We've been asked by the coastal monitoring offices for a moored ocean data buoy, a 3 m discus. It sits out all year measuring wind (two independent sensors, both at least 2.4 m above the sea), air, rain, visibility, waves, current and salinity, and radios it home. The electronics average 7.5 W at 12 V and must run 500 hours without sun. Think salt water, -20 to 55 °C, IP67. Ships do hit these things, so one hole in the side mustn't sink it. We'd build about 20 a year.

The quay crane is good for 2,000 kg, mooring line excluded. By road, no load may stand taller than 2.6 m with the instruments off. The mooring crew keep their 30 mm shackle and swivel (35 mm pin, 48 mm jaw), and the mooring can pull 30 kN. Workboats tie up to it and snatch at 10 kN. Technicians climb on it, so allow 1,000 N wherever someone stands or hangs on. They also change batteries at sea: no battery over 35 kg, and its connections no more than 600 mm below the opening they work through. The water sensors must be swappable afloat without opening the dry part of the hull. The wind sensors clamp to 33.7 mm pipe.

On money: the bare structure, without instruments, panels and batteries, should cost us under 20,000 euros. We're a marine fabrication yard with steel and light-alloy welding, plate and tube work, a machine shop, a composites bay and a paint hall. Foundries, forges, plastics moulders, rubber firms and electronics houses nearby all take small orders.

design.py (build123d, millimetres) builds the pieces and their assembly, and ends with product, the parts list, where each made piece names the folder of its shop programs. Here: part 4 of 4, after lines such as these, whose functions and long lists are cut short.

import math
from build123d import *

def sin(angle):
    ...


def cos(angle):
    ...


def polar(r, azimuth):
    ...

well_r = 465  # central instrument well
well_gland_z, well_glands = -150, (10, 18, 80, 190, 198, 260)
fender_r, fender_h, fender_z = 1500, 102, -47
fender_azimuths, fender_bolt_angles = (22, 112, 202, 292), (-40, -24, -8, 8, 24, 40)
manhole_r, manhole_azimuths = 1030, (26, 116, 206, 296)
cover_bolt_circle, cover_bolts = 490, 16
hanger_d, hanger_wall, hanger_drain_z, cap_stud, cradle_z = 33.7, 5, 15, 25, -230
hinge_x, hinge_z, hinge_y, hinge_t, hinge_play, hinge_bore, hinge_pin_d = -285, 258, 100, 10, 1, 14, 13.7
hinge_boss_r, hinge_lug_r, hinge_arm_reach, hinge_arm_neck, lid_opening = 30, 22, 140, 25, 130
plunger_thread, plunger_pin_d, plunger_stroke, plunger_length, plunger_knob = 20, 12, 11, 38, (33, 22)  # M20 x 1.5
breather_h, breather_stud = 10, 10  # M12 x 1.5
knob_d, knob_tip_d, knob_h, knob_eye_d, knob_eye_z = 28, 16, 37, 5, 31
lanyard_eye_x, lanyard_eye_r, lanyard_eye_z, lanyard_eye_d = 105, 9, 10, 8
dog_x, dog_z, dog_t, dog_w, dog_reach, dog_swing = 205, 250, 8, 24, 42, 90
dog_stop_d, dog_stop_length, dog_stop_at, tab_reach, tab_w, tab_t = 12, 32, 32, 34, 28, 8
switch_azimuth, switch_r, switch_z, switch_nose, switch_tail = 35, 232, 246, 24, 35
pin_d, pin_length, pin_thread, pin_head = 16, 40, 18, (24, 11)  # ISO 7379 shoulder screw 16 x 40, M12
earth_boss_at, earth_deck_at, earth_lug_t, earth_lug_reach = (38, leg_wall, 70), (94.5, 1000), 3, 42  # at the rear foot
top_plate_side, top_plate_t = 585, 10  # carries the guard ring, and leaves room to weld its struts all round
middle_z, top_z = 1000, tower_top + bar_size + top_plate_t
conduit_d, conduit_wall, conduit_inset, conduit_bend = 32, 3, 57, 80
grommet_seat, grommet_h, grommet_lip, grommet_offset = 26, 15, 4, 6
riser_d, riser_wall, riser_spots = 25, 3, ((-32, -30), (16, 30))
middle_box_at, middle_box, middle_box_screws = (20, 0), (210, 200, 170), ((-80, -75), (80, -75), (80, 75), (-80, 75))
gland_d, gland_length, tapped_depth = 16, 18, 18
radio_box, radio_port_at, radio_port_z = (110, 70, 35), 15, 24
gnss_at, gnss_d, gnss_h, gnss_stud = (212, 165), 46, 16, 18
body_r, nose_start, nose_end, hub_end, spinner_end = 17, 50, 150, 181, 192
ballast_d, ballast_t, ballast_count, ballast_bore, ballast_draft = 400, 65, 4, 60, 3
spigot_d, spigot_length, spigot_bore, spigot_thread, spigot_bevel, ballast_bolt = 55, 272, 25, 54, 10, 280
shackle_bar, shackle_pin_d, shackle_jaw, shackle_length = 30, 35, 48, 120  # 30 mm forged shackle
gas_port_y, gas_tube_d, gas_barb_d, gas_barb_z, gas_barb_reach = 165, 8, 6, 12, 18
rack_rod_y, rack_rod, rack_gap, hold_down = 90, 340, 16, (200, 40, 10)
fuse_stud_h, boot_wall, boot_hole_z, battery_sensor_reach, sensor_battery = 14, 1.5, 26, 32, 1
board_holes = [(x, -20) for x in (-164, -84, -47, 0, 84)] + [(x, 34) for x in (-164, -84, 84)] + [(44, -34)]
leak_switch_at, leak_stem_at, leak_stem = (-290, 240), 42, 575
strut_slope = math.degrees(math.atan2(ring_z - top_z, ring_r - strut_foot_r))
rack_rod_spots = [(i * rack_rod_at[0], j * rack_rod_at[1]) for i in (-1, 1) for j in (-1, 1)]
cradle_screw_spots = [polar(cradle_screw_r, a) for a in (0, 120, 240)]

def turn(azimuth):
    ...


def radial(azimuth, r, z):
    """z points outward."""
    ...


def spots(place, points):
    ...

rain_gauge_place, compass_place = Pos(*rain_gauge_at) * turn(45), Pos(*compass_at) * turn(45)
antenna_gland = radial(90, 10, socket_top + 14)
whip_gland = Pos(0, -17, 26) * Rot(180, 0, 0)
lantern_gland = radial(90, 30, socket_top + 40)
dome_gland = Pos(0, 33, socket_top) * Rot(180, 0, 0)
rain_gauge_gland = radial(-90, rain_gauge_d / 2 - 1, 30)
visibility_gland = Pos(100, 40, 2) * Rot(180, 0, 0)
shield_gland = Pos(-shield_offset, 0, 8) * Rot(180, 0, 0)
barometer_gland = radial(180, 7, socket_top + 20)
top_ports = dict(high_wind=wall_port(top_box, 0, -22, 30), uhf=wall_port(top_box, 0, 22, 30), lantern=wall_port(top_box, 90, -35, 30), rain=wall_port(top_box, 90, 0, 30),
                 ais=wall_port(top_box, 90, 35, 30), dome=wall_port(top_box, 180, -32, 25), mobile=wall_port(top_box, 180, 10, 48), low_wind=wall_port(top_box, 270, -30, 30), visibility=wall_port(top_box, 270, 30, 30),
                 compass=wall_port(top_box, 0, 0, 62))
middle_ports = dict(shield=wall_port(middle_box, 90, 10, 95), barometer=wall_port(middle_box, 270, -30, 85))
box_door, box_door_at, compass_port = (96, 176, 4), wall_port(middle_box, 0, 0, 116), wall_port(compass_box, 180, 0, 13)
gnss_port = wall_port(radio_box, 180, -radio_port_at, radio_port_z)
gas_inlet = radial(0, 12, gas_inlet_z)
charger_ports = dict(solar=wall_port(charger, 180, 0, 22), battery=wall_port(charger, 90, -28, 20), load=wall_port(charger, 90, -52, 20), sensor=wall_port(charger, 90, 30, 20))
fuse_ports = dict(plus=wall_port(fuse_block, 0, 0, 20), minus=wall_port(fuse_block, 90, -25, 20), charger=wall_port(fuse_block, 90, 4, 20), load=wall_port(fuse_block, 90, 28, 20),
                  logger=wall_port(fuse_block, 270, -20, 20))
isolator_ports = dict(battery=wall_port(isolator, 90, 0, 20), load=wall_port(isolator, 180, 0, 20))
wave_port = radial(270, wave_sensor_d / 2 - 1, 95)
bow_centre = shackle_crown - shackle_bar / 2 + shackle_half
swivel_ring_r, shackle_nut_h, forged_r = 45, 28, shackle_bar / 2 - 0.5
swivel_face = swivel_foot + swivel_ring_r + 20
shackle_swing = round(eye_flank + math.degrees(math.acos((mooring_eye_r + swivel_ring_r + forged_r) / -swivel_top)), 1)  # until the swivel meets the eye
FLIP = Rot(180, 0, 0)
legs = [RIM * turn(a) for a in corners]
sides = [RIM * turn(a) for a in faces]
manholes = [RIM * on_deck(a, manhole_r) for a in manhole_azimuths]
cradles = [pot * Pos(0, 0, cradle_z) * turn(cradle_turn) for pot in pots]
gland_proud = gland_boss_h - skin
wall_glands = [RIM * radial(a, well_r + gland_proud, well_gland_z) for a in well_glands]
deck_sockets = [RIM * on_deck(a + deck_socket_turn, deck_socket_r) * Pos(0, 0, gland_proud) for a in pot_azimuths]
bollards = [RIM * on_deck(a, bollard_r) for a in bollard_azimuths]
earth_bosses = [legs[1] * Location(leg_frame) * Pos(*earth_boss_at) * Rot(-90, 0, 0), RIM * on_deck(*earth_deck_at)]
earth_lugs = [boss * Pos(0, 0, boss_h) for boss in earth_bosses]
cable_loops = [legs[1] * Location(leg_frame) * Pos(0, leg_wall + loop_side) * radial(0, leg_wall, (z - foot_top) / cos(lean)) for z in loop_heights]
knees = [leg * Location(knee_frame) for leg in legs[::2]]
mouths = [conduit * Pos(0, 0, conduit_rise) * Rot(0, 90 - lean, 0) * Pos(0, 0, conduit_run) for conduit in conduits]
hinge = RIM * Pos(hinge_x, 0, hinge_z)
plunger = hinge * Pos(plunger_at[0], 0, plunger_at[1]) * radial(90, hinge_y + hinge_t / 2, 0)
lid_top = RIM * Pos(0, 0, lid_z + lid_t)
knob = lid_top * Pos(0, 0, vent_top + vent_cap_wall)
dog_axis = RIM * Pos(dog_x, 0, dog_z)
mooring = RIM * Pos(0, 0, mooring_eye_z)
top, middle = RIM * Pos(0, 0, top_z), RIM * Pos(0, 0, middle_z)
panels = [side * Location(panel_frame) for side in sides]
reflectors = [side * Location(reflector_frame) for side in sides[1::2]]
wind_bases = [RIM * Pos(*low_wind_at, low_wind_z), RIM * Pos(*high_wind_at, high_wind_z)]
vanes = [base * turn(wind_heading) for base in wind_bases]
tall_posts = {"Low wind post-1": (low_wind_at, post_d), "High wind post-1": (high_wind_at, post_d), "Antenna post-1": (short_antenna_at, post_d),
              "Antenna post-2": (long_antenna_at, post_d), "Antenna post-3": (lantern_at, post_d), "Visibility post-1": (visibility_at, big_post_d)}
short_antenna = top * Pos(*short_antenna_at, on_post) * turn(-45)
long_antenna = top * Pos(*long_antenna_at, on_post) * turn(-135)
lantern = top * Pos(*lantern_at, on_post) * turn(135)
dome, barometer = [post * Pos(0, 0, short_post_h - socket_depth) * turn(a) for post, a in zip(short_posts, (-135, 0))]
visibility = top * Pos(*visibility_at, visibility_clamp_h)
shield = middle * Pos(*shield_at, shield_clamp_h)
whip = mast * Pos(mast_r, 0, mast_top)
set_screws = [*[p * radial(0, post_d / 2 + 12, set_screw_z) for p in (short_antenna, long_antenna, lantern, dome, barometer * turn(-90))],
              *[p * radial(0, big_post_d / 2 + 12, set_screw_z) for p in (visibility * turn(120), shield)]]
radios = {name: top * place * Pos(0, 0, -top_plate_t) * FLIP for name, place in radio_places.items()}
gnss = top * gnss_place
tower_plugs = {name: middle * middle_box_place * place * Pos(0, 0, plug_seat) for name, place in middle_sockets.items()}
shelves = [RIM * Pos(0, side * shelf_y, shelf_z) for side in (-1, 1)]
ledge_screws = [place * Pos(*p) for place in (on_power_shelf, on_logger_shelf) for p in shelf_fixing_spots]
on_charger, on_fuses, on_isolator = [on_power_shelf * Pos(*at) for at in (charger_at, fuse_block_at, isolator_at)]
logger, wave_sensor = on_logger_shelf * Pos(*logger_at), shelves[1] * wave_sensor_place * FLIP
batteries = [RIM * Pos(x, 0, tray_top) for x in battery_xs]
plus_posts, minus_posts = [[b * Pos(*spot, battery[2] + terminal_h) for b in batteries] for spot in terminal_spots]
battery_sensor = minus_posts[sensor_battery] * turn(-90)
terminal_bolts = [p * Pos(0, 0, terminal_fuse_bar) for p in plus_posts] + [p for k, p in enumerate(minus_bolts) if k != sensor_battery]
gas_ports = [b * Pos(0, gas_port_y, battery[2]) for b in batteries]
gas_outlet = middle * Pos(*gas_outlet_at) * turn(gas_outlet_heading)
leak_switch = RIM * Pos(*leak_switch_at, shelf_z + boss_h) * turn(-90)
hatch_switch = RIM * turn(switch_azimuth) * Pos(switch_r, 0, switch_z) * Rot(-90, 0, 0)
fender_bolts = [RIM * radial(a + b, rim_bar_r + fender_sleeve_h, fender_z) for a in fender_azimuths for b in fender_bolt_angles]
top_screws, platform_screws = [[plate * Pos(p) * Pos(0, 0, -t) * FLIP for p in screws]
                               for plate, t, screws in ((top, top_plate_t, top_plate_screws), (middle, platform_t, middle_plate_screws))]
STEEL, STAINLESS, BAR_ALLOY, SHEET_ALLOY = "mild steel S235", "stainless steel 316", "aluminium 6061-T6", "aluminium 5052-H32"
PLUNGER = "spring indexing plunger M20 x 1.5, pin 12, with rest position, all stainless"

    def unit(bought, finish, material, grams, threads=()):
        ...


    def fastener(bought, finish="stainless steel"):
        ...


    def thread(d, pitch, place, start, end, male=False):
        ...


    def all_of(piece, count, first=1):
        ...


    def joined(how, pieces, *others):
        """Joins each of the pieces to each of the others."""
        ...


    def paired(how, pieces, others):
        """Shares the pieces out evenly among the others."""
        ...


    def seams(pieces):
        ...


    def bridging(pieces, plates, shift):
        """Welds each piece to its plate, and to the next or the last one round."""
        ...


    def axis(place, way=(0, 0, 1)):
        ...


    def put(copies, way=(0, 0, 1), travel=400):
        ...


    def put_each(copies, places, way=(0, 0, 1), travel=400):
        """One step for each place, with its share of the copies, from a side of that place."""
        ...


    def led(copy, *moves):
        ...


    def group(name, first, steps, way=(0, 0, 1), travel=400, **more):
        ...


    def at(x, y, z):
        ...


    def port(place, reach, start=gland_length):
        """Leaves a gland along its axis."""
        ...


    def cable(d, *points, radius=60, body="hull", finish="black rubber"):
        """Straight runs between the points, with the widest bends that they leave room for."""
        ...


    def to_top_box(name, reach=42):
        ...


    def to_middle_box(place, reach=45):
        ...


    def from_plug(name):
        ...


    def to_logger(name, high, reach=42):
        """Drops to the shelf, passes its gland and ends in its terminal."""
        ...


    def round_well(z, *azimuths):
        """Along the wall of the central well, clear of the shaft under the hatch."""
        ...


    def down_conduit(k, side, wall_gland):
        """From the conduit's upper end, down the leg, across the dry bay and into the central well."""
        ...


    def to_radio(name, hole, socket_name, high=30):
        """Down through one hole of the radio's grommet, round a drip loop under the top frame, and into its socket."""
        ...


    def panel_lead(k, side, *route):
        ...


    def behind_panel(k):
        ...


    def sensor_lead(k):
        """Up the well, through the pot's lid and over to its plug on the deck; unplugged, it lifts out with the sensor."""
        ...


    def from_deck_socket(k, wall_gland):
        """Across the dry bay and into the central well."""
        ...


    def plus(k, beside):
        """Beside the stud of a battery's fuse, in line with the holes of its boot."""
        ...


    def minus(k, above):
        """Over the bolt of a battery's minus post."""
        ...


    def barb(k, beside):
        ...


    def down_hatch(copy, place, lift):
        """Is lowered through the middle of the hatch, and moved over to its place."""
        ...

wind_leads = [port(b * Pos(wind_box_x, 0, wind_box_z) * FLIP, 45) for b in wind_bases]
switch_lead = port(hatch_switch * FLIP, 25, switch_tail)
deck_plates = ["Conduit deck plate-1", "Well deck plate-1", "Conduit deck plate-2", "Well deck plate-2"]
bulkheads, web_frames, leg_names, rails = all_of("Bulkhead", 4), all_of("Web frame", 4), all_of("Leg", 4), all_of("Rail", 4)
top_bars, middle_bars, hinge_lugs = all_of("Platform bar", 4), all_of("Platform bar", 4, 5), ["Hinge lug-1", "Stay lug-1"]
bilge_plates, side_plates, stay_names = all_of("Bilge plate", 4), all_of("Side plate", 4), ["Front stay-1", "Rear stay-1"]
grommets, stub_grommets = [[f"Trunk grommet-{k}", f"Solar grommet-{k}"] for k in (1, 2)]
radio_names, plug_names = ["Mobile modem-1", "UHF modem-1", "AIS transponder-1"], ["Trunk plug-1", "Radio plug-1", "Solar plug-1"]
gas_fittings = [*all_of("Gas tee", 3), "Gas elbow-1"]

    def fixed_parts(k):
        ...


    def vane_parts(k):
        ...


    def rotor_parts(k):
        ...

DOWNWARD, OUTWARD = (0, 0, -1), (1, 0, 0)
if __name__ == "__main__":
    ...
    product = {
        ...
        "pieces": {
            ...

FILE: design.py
            "Shackle lock nut": unit("shackle lock nut 35 mm, galvanised, with its split pin", "zinc steel", "steel C45", 270, [thread(shackle_pin_d, 4, Pos(), 0, shackle_nut_h)]),
            "Trunk grommet": unit("slit sealing grommet for 26 mm conduit, two cables of 9 mm", "black rubber", "rubber EPDM", 11),
            "Solar grommet": unit("slit sealing grommet for 26 mm conduit, holes of 9 and 8 mm", "black rubber", "rubber EPDM", 12),
            "Radio grommet": unit("slit grommet for a 26 mm hole, two cables of 6 mm", "black rubber", "rubber EPDM", 12),
            "Sensor grommet": unit("slit grommet for a 26 mm hole, one cable of 7 mm", "black rubber", "rubber EPDM", 12),
            "Conduit hose": unit("reinforced coupling hose, bore 32, 72 long", "#c8962a rubber", "silicone", 45),
            "Hose clamp": unit("worm-drive hose clip DIN 3017, 32 to 50", "stainless steel", STAINLESS, 22),
            "Plunger body": unit(PLUNGER, "stainless steel", STAINLESS, 75, [thread(plunger_thread, 1.5, Pos(), 0, -hinge_t, True)]),
            "Plunger pin": unit(PLUNGER, "stainless steel", STAINLESS, 130),
            "Breather": unit("membrane breather plug M12 x 1.5, stainless, IP68 and IP69K, with its O-ring", "stainless steel", STAINLESS, 15, [thread(12, 1.5, Pos(), 0, -breather_stud, True)]),
            "Cable gland": {"bought": "GLAND M16", "finish": "black plastic"},
            "Spindle seal": {"bought": "ORING 12x2", "material": "rubber EPDM"},
            # Screws without a lock nut or lock washer go in with thread-locking compound (sealant in plastics); the terminal bolts have spring washers, which are left out
            "Cover bolt": fastener("ISO4017 M12x25", "#c8962a paint"),
            "Foot bolt": unit("shoulder screw ISO 7379, 16 x 40, M12", "#c8962a paint", STAINLESS, 115, [thread(12, 1.75, Pos(), -pin_length, -pin_length - pin_thread, True)]),
            "Foot washer": fastener("ISO7089 M12"),
            "Foot nut": fastener("ISO7040 M12", "#c8962a paint"),
            "Anode bolt": fastener("ISO4017 M12x35"),
            "Fender washer": fastener("ISO7089 M12"),
            "Fender screw": fastener("ISO4762 M12x30"),
            "Well lid bolt": fastener("ISO4017 M8x20"),
            "Cap stud": fastener(f"ROD M16x{cap_stud}"),
            "Earth bolt": fastener("ISO4017 M12x25"),
            "Antenna nut": fastener("ISO4035 M12x1"),
            "Outlet nut": fastener("ISO4035 M12x1"),
            "Hinge lock nut": fastener("ISO7040 M10"),
            "Switch lock nut": fastener("ISO4035 M12x1"),
            "Dog nut": fastener("ISO7040 M12"),
            "Bridle bolt": fastener("ISO4017 M16x40"),
            "Bridle lock washer": unit("wedge-lock washer pair M16", "stainless steel", STAINLESS, 6),
            "Ballast bolt": fastener(f"ISO4017 M24x{ballast_bolt}"),
            "Ballast lock washer": unit("wedge-lock washer pair M24", "stainless steel", STAINLESS, 16),
            "Terminal bolt": fastener("ISO4017 M8x12"),
            "Long terminal bolt": fastener("ISO4017 M8x16"),  # takes the sensor's lug as well as those of two links
            "Rack rod": fastener(f"ROD M12x{rack_rod}"),
            "Rack nut": fastener("ISO7040 M12"),
            "Board screw": fastener("ISO7045 M3x8"),
            "Logger lid screw": fastener("ISO4762 M4x20"),
            "Leak switch bolt": fastener("ISO4017 M12x25"),
            "Collar screw": fastener("ISO4017 M6x12"),
            "Panel screw": fastener("ISO4762 M6x12"),
            "Ledge screw": fastener("ISO4762 M6x12"),
            "Shelf screw": fastener("ISO4762 M6x16"),
            **{name: fastener("ISO4762 M6x20") for name in ("Cradle screw", "Platform screw")},
            **{name: fastener("ISO4762 M6x25") for name in ("Radio screw", "Top screw")},
        },
        "bodies": {
            "hull": ["Keel plate-1"],
            "low vane": vane_parts(1), "low propeller": rotor_parts(1), "high vane": vane_parts(2), "high propeller": rotor_parts(2),
            "lid": ["Hatch lid-1", "Lid skirt-1", "Hatch gasket-1", *all_of("Hinge arm", 2), "Vent neck-1", *all_of("Breather", 3), "Vent cap-1", "Vent knob-1",
                    "Lanyard eye-1", "Switch flag-1", "Dog boss-1", *all_of("Dog stop", 2)],
            "dog": ["Dog spindle-1", "Spindle seal-1", "Dog-1", "Dog nut-1"],
            "stay": ["Plunger pin-1"],
            "shackle": ["Shackle bow-1", "Shackle bolt-1", "Shackle lock nut-1"],
            "link": ["Swivel body-1"],
            "swivel": ["Swivel eye-1"],
        },
        "joins": [
            # The hull: MAG butt and fillet welds, watertight
            *joined("weld", ["Central well-1", *bulkheads, *web_frames, *all_of("Bottom plate", 2), *all_of("Weld boss", 6), *all_of("Keel pad", 3)], "Keel plate-1"),
            *joined("weld", bulkheads + web_frames + deck_plates + all_of("Gland boss", 6), "Central well-1"), *joined("weld", all_of("Keel bracket", 2), "Keel plate-1", "Central well-1"),
            *[join for plates in (bulkheads, side_plates) for join in paired("weld", all_of("Bollard step", 2), plates[::2])], *paired("weld", all_of("Gland boss", 2, 7), deck_plates[1::2]),
            ["Bottom plate-1", "Bottom plate-2", "weld"], *seams(bilge_plates), *seams(side_plates), *seams(deck_plates),
            *[join for plates in (bilge_plates, bulkheads, web_frames) for join in paired("weld", plates, all_of("Bottom plate", 2))],
            ["Bilge plate-4", "Bottom plate-1", "weld"], ["Bilge plate-2", "Bottom plate-2", "weld"],
            *bridging(side_plates, bilge_plates, 1), *bridging(deck_plates, side_plates, -1), *bridging(all_of("Rim bar", 4), side_plates, -1),
            *bridging(bulkheads, side_plates, -1), *paired("weld", bulkheads, bilge_plates), *paired("weld", bulkheads, deck_plates),
            *bridging(web_frames, bilge_plates, -1), *paired("weld", web_frames, side_plates[-1:] + side_plates[:-1]), *paired("weld", web_frames, deck_plates),
            *joined("weld", deck_plates, "Coaming-1"),
            *joined("weld", all_of("Shelf ledge", 4) + all_of("Tray bearer", 2), "Central well-1"), *joined("weld", all_of("Tray bearer", 2) + all_of("Weld boss", 4, 7), "Battery tray-1"),
            ["Weld boss-11", "Shelf ledge-4", "weld"], ["Weld boss-12", deck_plates[1], "weld"],
            *paired("weld", deck_plates, all_of("Manhole flange", 4)), *paired("weld", all_of("Cover handle", 8), all_of("Manhole cover", 4)),
            *[join for plates in (deck_plates[1::2], all_of("Bottom plate", 2)) for join in paired("weld", plates, all_of("Sensor well", 2))],
            *paired("weld", all_of("Well lug", 6), all_of("Sensor well", 2)), *paired("weld", all_of("Hanger tube", 2), all_of("Cradle plate", 2)),
            *[join for piece in ("Hanger tube", "Cap stud") for join in paired("weld", all_of(piece, 2), all_of("Well lid", 2))],  # with 309L filler
            *paired("weld", deck_plates[::2], all_of("Bollard post", 2)),
            *paired("weld", all_of("Bollard doubler", 2), deck_plates[::2]), *paired("weld", all_of("Lifting eye", 2), deck_plates[1::2]),
            *[join for piece in ("Bollard doubler", "Bollard step", "Bollard cap", "Crossbar") for join in paired("weld", all_of(piece, 2), all_of("Bollard post", 2))],
            *paired("weld", all_of("Crossbar cap", 4), all_of("Crossbar", 2)),
            *paired("weld", all_of("Foot lug", 8), deck_plates),
            *paired("weld", deck_plates[::2], all_of("Conduit stub", 2)),
            *joined("weld", [*hinge_lugs, "Dog keeper-1", "Switch tab-1"], "Coaming-1"), *joined("weld", hinge_lugs, "Stop bar-1"),
            *joined("weld", ["Lid skirt-1", *all_of("Hinge arm", 2), "Vent neck-1", "Lanyard eye-1", "Switch flag-1", "Dog boss-1", *all_of("Dog stop", 2)], "Hatch lid-1"),
            ["Hatch gasket-1", "Hatch lid-1", "glue"],
            # The bridle: MAG fillet welds, airtight at both ends of each leg
            *joined("weld", [*all_of("Bridle leg", 3), *all_of("Leg plug", 3), "Ballast spigot-1", "Mooring eye-1", *all_of("Mooring rib", 2)], "Bridle head-1"),
            *paired("weld", all_of("Bridle pad", 3), all_of("Bridle leg", 3)), *joined("weld", all_of("Mooring rib", 2), "Mooring eye-1"),
            ["Eye bush-1", "Mooring eye-1", "press"],
            # The tower: TIG welds
            *paired("weld", all_of("Foot plate", 4), leg_names), *paired("weld", all_of("Foot tongue", 4), all_of("Foot plate", 4)),
            *bridging(rails, leg_names, 1), *bridging(top_bars, leg_names, 1),
            *seams(top_bars), *seams(middle_bars), *paired("weld", rails, all_of("Step", 2)),
            *joined("weld", [*top_bars, *all_of("Ring strut", 4), "Mast-1", *tall_posts, "Short post-1", *all_of("Tall gusset", 24), *all_of("Short gusset", 4)], "Top plate-1"),
            *joined("weld", [*middle_bars, *all_of("Brace", 4), "Short post-2", "Shield post-1", "Spare post-1", "Hoist eye-1", *all_of("Short gusset", 4, 5)], "Middle plate-1"),
            *paired("weld", all_of("Tall gusset", 24), list(tall_posts)), *paired("weld", all_of("Short gusset", 8), all_of("Short post", 2)),
            *paired("weld", all_of("Brace", 4), leg_names), *paired("weld", all_of("Panel bearer", 8), rails), *paired("weld", all_of("Panel bearer", 8), middle_bars),
            *paired("weld", all_of("Ring strut", 4), all_of("Guard rail", 2)[::-1]), ["Guard rail-1", "Guard rail-2", "weld"], *joined("weld", stay_names, "Guard rail-1", "Mast-1"),
            *paired("weld", all_of("Reflector back", 2), rails[1::2]), *paired("weld", all_of("Reflector fin", 2), all_of("Reflector back", 2)),
            *paired("weld", all_of("Reflector wing", 4), all_of("Reflector back", 2)), *paired("weld", all_of("Reflector wing", 4), all_of("Reflector fin", 2)),
            *paired("weld", all_of("Conduit clip", 4), leg_names[::2]), *paired("weld", all_of("Conduit clip", 4), all_of("Tower conduit", 2)),
            *joined("weld", ["Earth boss-1", *all_of("Cable loop", 2)], "Leg-2"), *paired("weld", all_of("Post cap", 3), ["Visibility post-1", "Shield post-1", "Spare post-1"]),
            *paired("press", all_of("Foot sleeve", 8), all_of("Foot tongue", 4)),
            *paired("press", grommets, all_of("Tower conduit", 2)), *paired("press", stub_grommets, all_of("Conduit stub", 2)),
            *joined("press", all_of("Radio grommet", 3), "Top plate-1"), *paired("press", all_of("Sensor grommet", 2), all_of("Well lid", 2)),
            *paired("clamp", all_of("Hose clamp", 4), all_of("Conduit hose", 2)),
            *[join for piece in ("Conduit stub", "Tower conduit") for join in paired("press", all_of("Conduit hose", 2), all_of(piece, 2))],
            # Bought units
            ["Wind base-1", "Low wind post-1", "clamp"], ["Wind base-2", "High wind post-1", "clamp"],  # by the monitors' own band clamps
            *paired("glue", all_of("Solar panel cells", 4), all_of("Solar panel frame", 4)),
            *paired("press", gas_fittings, all_of("Battery", 4)), *paired("press", all_of("Terminal boot", 4), all_of("Terminal fuse", 4)),
        ],
        "joints": [
            *[joint for name, base, vane in zip(("low", "high"), wind_bases, vanes) for joint in (
                {"name": f"{name} vane", "type": "hinge", "on": "hull", "moves": f"{name} vane", "at": list(base.position), "axis": [0, 0, 1], "holds_by": "load"},
                {"name": f"{name} propeller", "type": "hinge", "on": f"{name} vane", "moves": f"{name} propeller", "at": list((vane * Pos(nose_end, 0, 0)).position), "axis": axis(vane, OUTWARD), "holds_by": "load"})],
            {"name": "hatch", "type": "hinge", "on": "hull", "moves": "lid", "at": list(hinge.position), "axis": [0, -1, 0], "range": [0, lid_opening], "after": {"dog": dog_swing, "stay": plunger_stroke},
             "holds_by": ["Plunger pin-1", "Hinge arm-2"]},
            {"name": "stay", "type": "slide", "on": "hull", "moves": "stay", "at": list(plunger.position), "axis": [0, 1, 0], "range": [0, plunger_stroke], "holds_by": ["Plunger body-1", "Plunger pin-1"]},
            {"name": "dog", "type": "hinge", "on": "lid", "moves": "dog", "at": list(dog_axis.position), "axis": [0, 0, 1], "range": [0, dog_swing], "holds_by": ["Spindle seal-1", "Dog boss-1"]},
            {"name": "shackle", "type": "hinge", "on": "hull", "moves": "shackle", "at": list(mooring.position), "axis": [0, 1, 0], "range": [-shackle_swing, shackle_swing], "holds_by": "load"},
            {"name": "link", "type": "hinge", "on": "shackle", "moves": "link", "at": list((mooring * Pos(0, 0, bow_centre)).position), "axis": [1, 0, 0], "slack": True, "holds_by": "load"},  # the ring slides and rolls in the bow
            {"name": "swivel", "type": "hinge", "on": "link", "moves": "swivel", "at": list((mooring * Pos(0, 0, swivel_face)).position), "axis": [0, 0, 1], "holds_by": "load"},
        ],
        "stops": [
            {"joint": "hatch", "at": lid_opening, "between": ["Hinge arm-1", "Stop bar-1"]},
            *[{"joint": "stay", "at": end, "between": ["Plunger pin-1", "Plunger body-1"]} for end in (0, plunger_stroke)],
            *[{"joint": "shackle", "at": side * shackle_swing, "between": ["Swivel body-1", "Mooring eye-1"]} for side in (-1, 1)],
            {"joint": "dog", "at": dog_swing, "between": ["Dog-1", "Dog stop-1"]},
            {"joint": "dog", "at": 0, "between": ["Dog-1", "Dog stop-2"]},
        ],
        # Supply rails
        #   Solar: four 40 W panels in parallel, 18 V 9 A, joined in the middle box; a plug (16 A) and the left conduit lead it to the charge controller (20 A).
        #   Battery: four 100 Ah batteries in parallel, 12 V, each with 30 A on its plus post; plus leaves one end of the bank through the isolator (100 A) and a fuse of 20 A to the charge controller,
        #     minus leaves the other end to the bus. The controller reads the bank's temperature at an inner battery.
        #   Lantern: 12 V 0.1 A from the battery's side of the fuse block (1 A), ahead of the low-voltage cut-off, over the logger's terminals to its own pair in the radio cable. It switches itself at dusk.
        #   Load: the controller's load output returns to the fuse block, and feeds the logger (7.5 A).
        #   Radios: four ports of the logger, each 12 V with its own fuse (1.5 A), short-proof switch and RS-485 transceiver, and its own two pairs in the radio cable (right conduit; 0.5 mm2 for supply).
        #     They send in turn, 3 A at most. Each is on unless the logger sheds or restarts it.
        #   Sensors: four ports of the logger, each 12 V with its own fuse, switch and RS-485 transceiver: tower (0.75 A), wave sensor (0.3 A), probe (0.3 A), profiler (0.75 A). The hatch sensor has 0.1 A.
        #   Logic: 5 V 0.1 A on the logger board, which also excites the two vane potentiometers, and 3.3 V for the memory card.
        #   Earth: the arresters, boxes and radios are bolted to the tower, and one strap of 25 mm2 bonds that to the hull; its lugs are sealed over once they are tight.
        # Inputs of the logger
        #   Both vane potentiometers (ADC) and speed coils (comparators): top box, riser, middle box, trunk. Compass, rain, visibility, air and pressure: the same way, on RS-485.
        #   Mobile modem, UHF modem, AIS transponder and satellite terminal: top box, second riser, middle box, radio cable. The last two each give GNSS position and time, for the drift alarm and the clock.
        #   Hatch sensor and leak switch: a lead each. No axis has a motor or a brake.
        # Each cable is a sheathed run of all its cores, tied to the tower and the frames; the ties and the batteries' lugs are left out
        "cables": [
            cable(6, *wind_leads[0], at(66, -279, 1860), at(70, -275, 1700), at(92, -250, 1598), *to_top_box("low_wind")),
            cable(6, *wind_leads[1], at(192, 150, 2120), at(196, 146, 1690), at(160, 116, 1598), *to_top_box("high_wind")),
            cable(6, *port(long_antenna * antenna_gland, 30), at(-10, 228, 1601), *to_radio("uhf", 1, "right")),
            cable(6, *port(short_antenna * antenna_gland, 30), *to_radio("mobile", 1, "left", 60)),
            cable(6, *port(lantern * lantern_gland, 28), at(-190, 100, 1700), at(-195, 95, 1620), at(-115, 125, 1610), *to_top_box("lantern")),
            cable(6, *port(top * rain_gauge_place * rain_gauge_gland, 24), at(-152, 112, 1590), *to_top_box("rain")),
            cable(6, *port(whip * whip_gland, 508), at(-290, 48, 1580), at(-215, 55, 1601), *to_radio("ais", 1, "right")),
            *[cable(6, to_top_box(name)[-1], *to_radio(name, -1, socket_name, top_ports[name].position.Z)) for name, socket_name in (("mobile", "right"), ("uhf", "left"), ("ais", "left"))],
            cable(4, *port(gnss * FLIP, top_plate_t + radio_port_z - gnss_stud, gnss_stud), port(radios["ais"] * gnss_port, 0)[0]),
            cable(6, *port(dome * dome_gland, 88), *to_top_box("dome")),
            cable(6, *port(visibility * visibility_gland, 112), at(235, -48, 1590), at(150, -75, 1595), *to_top_box("visibility")),
            cable(5, *port(top * compass_place * compass_port, 30), *to_top_box("compass", 55)),
            *[cable(9, at(*p, top_z), at(*p, middle_z + middle_box[2])) for p in riser_spots],
            cable(6, *port(shield * shield_gland, 36), at(-215, 112, 1088), *to_middle_box(middle_ports["shield"])),
            cable(5, *port(barometer * barometer_gland, 26, gland_length + 12), *to_middle_box(middle_ports["barometer"], 40)),
            panel_lead(0, -1, *spots(panels[0], [(-350, 420, -50)]), at(555, 50, 1015), at(400, 85, 1022), at(290, 125, 1025)),
            panel_lead(1, 1, *spots(panels[1], [(350, 420, -50)]), at(-575, 50, 940), at(-540, 46, 1022), at(-400, 85, 1022), at(-150, 108, 1022)),
            *[panel_lead(k, -1, *behind_panel(k)) for k in (2, 3)],
            cable(9, *from_plug("solar"), *down_conduit(1, -grommet_offset, wall_glands[3]), at(-340, -200, -254), *port(on_charger * charger_ports["solar"], 60)[::-1], radius=conduit_bend),
            cable(9, *from_plug("trunk"), *down_conduit(0, -grommet_offset, wall_glands[0]), at(270, 213, -152), *to_logger("tower", -152), radius=conduit_bend),
            cable(9, *from_plug("radio"), *down_conduit(0, grommet_offset, wall_glands[1]), at(280, 213, -132), *to_logger("radios", -132), radius=conduit_bend),
            cable(9, *port(earth_lugs[0] * radial(0, 0, 6), 70, earth_lug_reach), *port(earth_lugs[1] * radial(0, 0, 6), 30, earth_lug_reach)[::-1]),
            cable(4, *spots(knob, [(0, 0, knob_eye_z), (22, 0, knob_eye_z), (62, 0, 0)]), *spots(lid_top, [(80, 0, lanyard_eye_z), (lanyard_eye_x, 0, lanyard_eye_z)]),
                  radius=20, body="lid", finish="stainless steel"),  # the knob's lanyard
            sensor_lead(0), sensor_lead(1),
            cable(7, *from_deck_socket(0, wall_glands[2]), at(140, 340, -150), at(140, 235, -190), *to_logger("probe", -190), radius=30),
            cable(7, *from_deck_socket(1, wall_glands[5]), *round_well(-190, 285, 310, 335, 0, 22), at(300, 213, -205), *to_logger("profiler", -205), radius=30),
            cable(6, *port(wave_sensor * wave_port, 50), at(262, 195, -375), at(262, 195, -165), at(190, 213, -165), *to_logger("wave", -165), radius=30),
            cable(5, *switch_lead, switch_lead[-1] - Vector(0, 0, switch_z + 142), at(190, 213, -142), *to_logger("hatch", -142), radius=30),
            cable(5, *port(leak_switch * Pos(leak_stem_at, 0), 95, 10), at(-120, 232, -150), *to_logger("leak", -150), radius=30),
            cable(7, *port(on_fuses * fuse_ports["logger"], 45), *round_well(-215, 250, 225, 200, 175, 155), at(-300, 270, -190), at(-130, 232, -170), *to_logger("supply", -170), radius=40),
            *[cable(9, *port(on_fuses * fuse_ports[fuse], reach + 2.5), *port(on_charger * charger_ports[side], reach)[::-1]) for fuse, side, reach in (("charger", "battery", 60), ("load", "load", 36))],
            cable(9, *[(place * Pos(0, 0, gland_length)).position for place in (on_isolator * isolator_ports["load"], on_fuses * fuse_ports["plus"])]),
            cable(9, *port(on_isolator * isolator_ports["battery"], 45), at(238, -225, -196), plus(3, 83), plus(3, 4), radius=35),
            cable(9, *port(on_fuses * fuse_ports["minus"], 65), at(55, -227, -130), at(-90, -227, -130), minus(0, 87), minus(0, 0), radius=35),
            *[cable(9, plus(k, 4), plus(k, 30), (plus(k, 0) + plus(k + 1, 0)) / 2 + Vector(0, 0, 10), plus(k + 1, -30), plus(k + 1, -4)) for k in range(3)],
            *[cable(9, minus(k, 0), minus(k, 55), minus(k + 1, 55), minus(k + 1, 0)) for k in range(3)],
            cable(4, *port(battery_sensor * radial(0, 0, 5), 33, battery_sensor_reach), at(-145, -235, -217), *port(on_charger * charger_ports["sensor"], 40)[::-1], radius=20),
            # The gas tubes, polyethylene 8 x 6; the long one rises all the way, so that it holds no water. The bank gives 12 litres an hour at absorption, and 34 if all 9 A went into gas
            *[cable(gas_tube_d, barb(k, gas_barb_reach), barb(k + 1, -gas_barb_reach), finish="black plastic") for k in range(3)],
            cable(gas_tube_d, *port(gas_outlet * gas_inlet, 75), *down_conduit(1, grommet_offset, wall_glands[4]), at(-280, -90, -155), barb(0, -95), barb(0, -gas_barb_reach),
                  radius=conduit_bend, finish="black plastic"),
        ],
        "order": [
            # The hull is welded, tested with air and painted; so are the bridle, the lid and the covers, each before its loose parts go on
            {"put": ["Keel plate-1"]},
            put(all_of("Weld boss", 6), DOWNWARD),
            put("Central well-1", travel=1000), put(all_of("Tray bearer", 2), travel=1000),
            *group("tray", "Battery tray-1", [put(all_of("Weld boss", 4, 7), DOWNWARD)], travel=1000),
            put(all_of("Shelf ledge", 4), travel=1000), put("Weld boss-11", travel=1000),
            *put_each(bulkheads, sides, OUTWARD, 1000), *put_each(web_frames, legs, OUTWARD, 1000), put(all_of("Keel bracket", 2), travel=1000),
            *put_each(all_of("Gland boss", 6), wall_glands, travel=1000),
            *[put(copy, DOWNWARD, 600) for copy in all_of("Bottom plate", 2)],
            *put_each(bilge_plates, sides, OUTWARD, 600), *put_each(side_plates, legs, (0, 1, 0), 600),
            put(all_of("Bollard step", 2)), *[put(copy) for copy in deck_plates], *put_each(all_of("Gland boss", 2, 7), deck_sockets),
            put("Weld boss-12"),
            *put_each(all_of("Rim bar", 4), [turn(a) for a in fender_azimuths], OUTWARD, 600),
            put("Coaming-1"), put(["Dog keeper-1", "Switch tab-1"]), put(hinge_lugs, (-1, 0, 0)), put("Stop bar-1", (0, -1, 0)),
            *put_each(all_of("Manhole flange", 4), manholes),
            put(all_of("Sensor well", 2), travel=1100), put(all_of("Well lug", 6)),
            *[step for k, b in enumerate(bollards, 1) for step in (
                *[put(f"{piece}-{k}", axis(b), 500) for piece in ("Bollard doubler", "Bollard post", "Bollard cap")], put(f"Crossbar-{k}", axis(b, (0, 1, 0))),
                *put_each(all_of("Crossbar cap", 2, 2 * k - 1), [b, b * turn(180)], (0, 1, 0), 100))],
            # The foot lugs are set from the tower's jig, and each pair is reamed in line after welding
            put(all_of("Lifting eye", 2) + all_of("Foot lug", 8) + all_of("Conduit stub", 2)),
            # The keel pads are tacked while they are bolted to the bridle, so that their faces meet its pads flat
            put(all_of("Keel pad", 3), DOWNWARD),
            # Fender, glands and anodes
            *put_each(all_of("Fender", 4), [turn(a) for a in fender_azimuths], OUTWARD, 600),
            *[step for piece in ("Fender sleeve", "Fender washer", "Fender screw") for step in put_each(all_of(piece, 24), fender_bolts, travel=100)],
            *[led(f"Cable gland-{k}", Vector(axis(place)) * 150, Vector(*polar(manhole_r, bay)) - Vector(*polar(well_r + gland_proud + 150, azimuth)), (0, 0, 700))
              for k, (place, azimuth, bay) in enumerate(zip(wall_glands, well_glands, (26, 26, 116, 206, 206, 296)), 1)],
            *put_each(all_of("Deck socket", 2), deck_sockets),
            put(all_of("Anode", 6), DOWNWARD), put(all_of("Anode bolt", 6), DOWNWARD),
            # The bridle with its ballast, and the swivel
            *group("bridle", "Bridle head-1", [
                put("Ballast spigot-1"), put("Mooring eye-1", DOWNWARD), put(all_of("Mooring rib", 2), DOWNWARD), put(all_of("Bridle leg", 3), travel=1000), put(all_of("Bridle pad", 3)),
                put(all_of("Leg plug", 3), DOWNWARD),
                *[put(copy, travel=1000) for copy in (*all_of("Ballast disc", ballast_count), "Ballast washer-1", "Ballast lock washer-1", "Ballast bolt-1")]], DOWNWARD),
            put(all_of("Bridle lock washer", 12), DOWNWARD, 45), put(all_of("Bridle bolt", 12), DOWNWARD, 45),
            put("Eye bush-1", (0, 1, 0)),
            put(["Shackle bow-1", "Swivel body-1", "Swivel eye-1"], DOWNWARD), put("Shackle bolt-1", (0, -1, 0)), put("Shackle lock nut-1", (0, 1, 0)),
            # The shelves go down the hatch and are wired dead; the batteries follow between them on a rope, and come out the same way once the rods are unscrewed
            down_hatch("Leak switch-1", leak_switch, 338), down_hatch("Leak switch bolt-1", leak_switch, 100),
            {"group": "power shelf", "steps": [{"put": ["Power shelf-1"]}, put(["Charge controller-1", "Fuse block-1", "Battery isolator-1"]), put(all_of("Shelf screw", 6), DOWNWARD)]},
            down_hatch("@power shelf", shelves[0], 10),
            {"group": "logger shelf", "steps": [
                {"put": ["Logger shelf-1"]}, put("Wave sensor-1", DOWNWARD), put(all_of("Shelf screw", 2, 9)), put("Logger case-1"), put(all_of("Shelf screw", 2, 7), DOWNWARD),
                put("Logger board-1"), put(all_of("Board screw", len(board_holes))), put("Logger lid-1"), put(all_of("Logger lid screw", 4))]},
            down_hatch("@logger shelf", shelves[1], 10),
            *[down_hatch(f"Ledge screw-{k}", place, 170) for k, place in enumerate(ledge_screws, 1)],
            *[down_hatch(f"Battery-{k + 1}", batteries[k], 1) for k in (0, 3)], put(all_of("Battery", 2, 2), travel=1000),
            put(all_of("Rack rod", 4), travel=1000),
            *[down_hatch(f"Hold-down bar-{k}", Pos(*p), 100) for k, p in enumerate(rack_rod_spots, 1)], put(all_of("Rack nut", 4), travel=1000),
            *[down_hatch(f"Terminal fuse-{k}", post, 100) for k, post in enumerate(plus_posts, 1)], down_hatch("Battery sensor-1", battery_sensor, 100),
            *[down_hatch(f"Terminal bolt-{k}", post, 100) for k, post in enumerate(terminal_bolts, 1)], down_hatch("Long terminal bolt-1", battery_sensor, 100),
            *[down_hatch(f"Terminal boot-{k}", post, 100) for k, post in enumerate(plus_posts, 1)], *[down_hatch(copy, place, 100) for copy, place in zip(gas_fittings, gas_ports)],
            led("Hatch switch-1", axis(hatch_switch, (0, 0, -switch_nose - tab_t)), (0, 0, 200)), led("Switch lock nut-1", axis(hatch_switch, (0, 0, switch_nose)), (0, 0, 200)),
            # The lid is lowered a little turned, and swung against its lugs
            *group("lid", "Hatch lid-1", [
                put(["Lid skirt-1", "Switch flag-1", *all_of("Dog stop", 2)], DOWNWARD), put(["Vent neck-1", "Lanyard eye-1", "Dog boss-1"]), put(all_of("Hinge arm", 2), (-1, 0, 0)), put("Hatch gasket-1", DOWNWARD),
                *group("spindle", "Dog spindle-1", [put("Spindle seal-1", DOWNWARD, 100)]), put("Dog-1", DOWNWARD), put("Dog nut-1", DOWNWARD)],
                turn={"at": list(lid_top.position), "axis": [0, 0, 1], "angle": 12}),
            *[led(copy, (0, -60, 0), (-40, 0, 0), (0, 0, 200)) for copy in all_of("Hinge pin", 2)], put(all_of("Hinge lock nut", 2), (0, 1, 0), 40), put(["Plunger body-1", "Plunger pin-1"], (0, 1, 0), 60),
            put(all_of("Breather", 3)), put("Vent cap-1"), put("Vent knob-1"),
            # Water sensors
            *[step for k, sensor in ((1, "Salinity probe-1"), (2, "Current profiler-1")) for step in group(f"cradle {k}", f"Cradle plate-{k}", [
                put(f"Hanger tube-{k}"), put(f"Well lid-{k}"), put(f"Cap stud-{k}"), put(sensor, DOWNWARD),
                *[led(copy, (0, 0, 40), axis(cradles[k - 1], (6 * x, 6 * y, 0))) for copy, (x, y) in zip(all_of("Cradle screw", 3, 3 * k - 2), cradle_screw_spots)],
                put(f"Sensor grommet-{k}"), put(f"Hanger cap-{k}")], travel=1000)],
            put(all_of("Well lid bolt", 6)), *put_each(all_of("Deck plug", 2), deck_sockets),
            # The tower's three cables and the gas tube are fed down the stubs to the central well, with their plugs left outside; then the stubs and the bays are shut for good
            *put_each(stub_grommets, knees),
            *put_each(all_of("Manhole gasket", 4), manholes),
            *[step for k, m in enumerate(manholes, 1) for step in group(f"cover {k}", f"Manhole cover-{k}", [put(all_of("Cover handle", 2, 2 * k - 1), axis(m))], axis(m))],
            *put_each(all_of("Cover bolt", 4 * cover_bolts), manholes, travel=100),
            # The tower is welded in a jig, painted, and lifted on while the plugs are drawn up the conduits; each tube has its clamp on it, slack
            # The hoses wait low on their stubs, and are slid up and clamped once the feet are pinned
            *put_each(all_of("Conduit hose", 2), knees), *put_each(all_of("Hose clamp", 4)[::2], knees),

            *group("tower", "Top plate-1", [
                *[put(copy, DOWNWARD) for copy in top_bars], put(leg_names, DOWNWARD, 1500), put(all_of("Foot plate", 4), DOWNWARD), put(all_of("Foot tongue", 4), DOWNWARD),
                led("Earth boss-1", axis(earth_bosses[0], (0, 0, 150)), (0, 0, -400)),
                *[led(f"Cable loop-{k}", axis(loop, (0, 70, 70)), (0, 0, -1500)) for k, loop in enumerate(cable_loops, 1)],
                put([*tall_posts, "Short post-1", "Mast-1"]), put("Post cap-1", travel=1000), put(all_of("Tall gusset", 24) + all_of("Short gusset", 4), travel=1000),
                *group("guard ring", "Guard rail-1", [put("Guard rail-2"), *put_each(all_of("Ring strut", 4), legs, (-cos(strut_slope), 0, -sin(strut_slope)), 100)], travel=1000),
                put(stay_names), put(all_of("Brace", 4), DOWNWARD, 1200),
                *[led(f"Conduit clip-{k + 1}", axis(knees[k // 2], (100, 0, 0)), (0, 0, -1000)) for k in range(4)],
                *[led(f"Tower conduit-{k}", axis(knee, (60, 0, 0)), (0, 0, -1100)) for k, knee in enumerate(knees, 1)],
                *group("middle platform", "Middle plate-1", [
                    *[put(copy, DOWNWARD) for copy in middle_bars], put(["Short post-2", "Shield post-1", "Spare post-1"]), put(all_of("Post cap", 2, 2) + all_of("Short gusset", 4, 5)),
                    put("Hoist eye-1", DOWNWARD)], DOWNWARD, 1300),
                put(rails, DOWNWARD, 700), put(all_of("Step", 2), DOWNWARD, 600),
                *[led(f"Panel bearer-{k + 1}", axis(panels[k // 2], (150 - 300 * (k % 2), 0, 0)), axis(panels[k // 2], (0, 0, 700))) for k in range(8)],
                *put_each(all_of("Reflector back", 2), reflectors), *put_each(all_of("Reflector fin", 2), reflectors), *put_each(all_of("Reflector wing", 4), reflectors),
                *[led(copy, axis(knee, (0, 0, -40)), axis(knee, (200, 0, 0))) for copy, knee in zip(all_of("Hose clamp", 4)[1::2], knees)],
                *put_each(all_of("Foot sleeve", 8), [leg * turn(a) for leg in legs for a in (-90, 90)], OUTWARD, 100)], travel=600),
            *put_each(all_of("Foot bolt", 4), legs, (0, -1, 0), 100), *[step for piece in ("Foot washer", "Foot nut") for step in put_each(all_of(piece, 4), legs, (0, 1, 0), 100)],
            *[led(f"{piece}-{k}", axis(lug, (0, 0, 60)), (0, 0, 40), (1200, 0, 300)) for piece in ("Earth lug", "Earth bolt") for k, lug in enumerate(earth_lugs, 1)],
            # Boxes, panels and instruments; the risers are trimmed to their boxes
            *[led(copy, axis(mouth, (0, 0, 30)), (0, 0, 200), (*polar(1200, azimuth), 0)) for copy, mouth, azimuth in zip(grommets, mouths, (45, 225))],
            led("Middle junction box-1", (0, 0, 220), (*polar(900, 45), 0)), put(all_of("Cable riser", 2), travel=1000),
            put(["Top junction box-1", "Compass-1"], travel=1000), led("Rain gauge-1", (0, 0, 60), (*polar(150, 110), 0), (0, 0, 1000)),
            *[led(copy, (0, 0, -100), (*polar(1500, 45), 0)) for copy in all_of("Top screw", len(top_screws)) + all_of("Platform screw", len(platform_screws))],
            put("GNSS antenna-1", travel=1000), led("Gas outlet-1", (0, 0, 80), (*polar(900, 135), 0)),
            *[led(copy, (0, 0, -100), (*polar(1500, 45), 0)) for copy in ("Antenna nut-1", "Outlet nut-1", *radio_names)],
            put(all_of("Radio screw", 6) + all_of("Radio grommet", 3), travel=1000),
            *[led(copy, axis(plug, (0, 0, 15)), (0, 0, 200), (*polar(1200, azimuth), 0)) for copy, plug, azimuth in zip(plug_names, tower_plugs.values(), (45, 45, 225))],
            *[led(copy, (0, 0, 80), (*polar(900, azimuth), 0)) for copy, azimuth in (("Barometer-1", 315), ("Radiation shield-1", 135))],
            *[put([f"Solar panel frame-{k}", f"Solar panel cells-{k}"], axis(panel), 700) for k, panel in enumerate(panels, 1)],
            *[led(f"Panel screw-{k + 1}", axis(panels[k // 4], (0, 0, -40)), (0, 0, -380), axis(sides[k // 4], (1500, 0, 0))) for k in range(16)],
            put(["Short antenna-1", "Long antenna-1", "Lantern-1", "Satellite dome-1", "Visibility sensor-1", "Whip antenna-1"], travel=1000),
            *put_each(all_of("Collar screw", 7), set_screws, travel=30),
            *[put(fixed_parts(k) + vane_parts(k) + rotor_parts(k), travel=1000) for k in (1, 2)],
        ],
        "show": [
            {"move": {"low vane": 70, "high vane": 80, "low propeller": 1080, "high propeller": 1080, "shackle": 25, "link": 20, "swivel": 180}, "seconds": 1.5, "steady": True},
            {"move": {"low vane": -150, "high vane": -140, "low propeller": 2520, "high propeller": 2520, "shackle": -25, "link": -20, "swivel": 360, "dog": dog_swing, "stay": plunger_stroke}, "seconds": 1.5, "steady": True},
            {"move": {"low vane": -40, "high vane": -50, "low propeller": 3600, "high propeller": 3600, "shackle": 10, "link": 0, "hatch": lid_opening}, "seconds": 1.5, "steady": True},
            {"move": {"low propeller": 3960, "high propeller": 3960, "stay": 0}, "seconds": 0.5, "steady": True},
            {"move": {"low propeller": 4320, "high propeller": 4320, "stay": plunger_stroke}, "seconds": 0.5, "steady": True},
            {"move": {"low vane": 0, "high vane": 0, "low propeller": 5040, "high propeller": 5040, "shackle": 0, "hatch": 0}, "seconds": 1, "steady": True},
            {"move": {"low propeller": 5400, "high propeller": 5400, "dog": 0, "stay": 0}, "seconds": 0.5, "steady": True},
        ],
        "stands": False,  # it floats at its mooring, and lies in a cradle ashore
        "balances": True,  # its shape and ballast keep it upright in the water; heave, pitch and roll are no joints
        "carries": [
            {"on": ["Swivel eye-1"], "newtons": 30000},  # a pull on the mooring that draws the deck under
            {"on": ["Step-1"], "newtons": 1000}, {"on": ["Guard rail-1"], "newtons": 1000},  # a person
            {"on": ["Hoist eye-1"], "newtons": 650},  # a battery on a rope over a block
        ],
        "spec": {"grams": 1690000, "size": [2 * fender_r, 2 * fender_r, None], "volts": 12, "watts": 7.5, "run_hours": 500, "ip": 67, "use": "outdoor, wet, salt water", "celsius": [-20, 55]},
    }
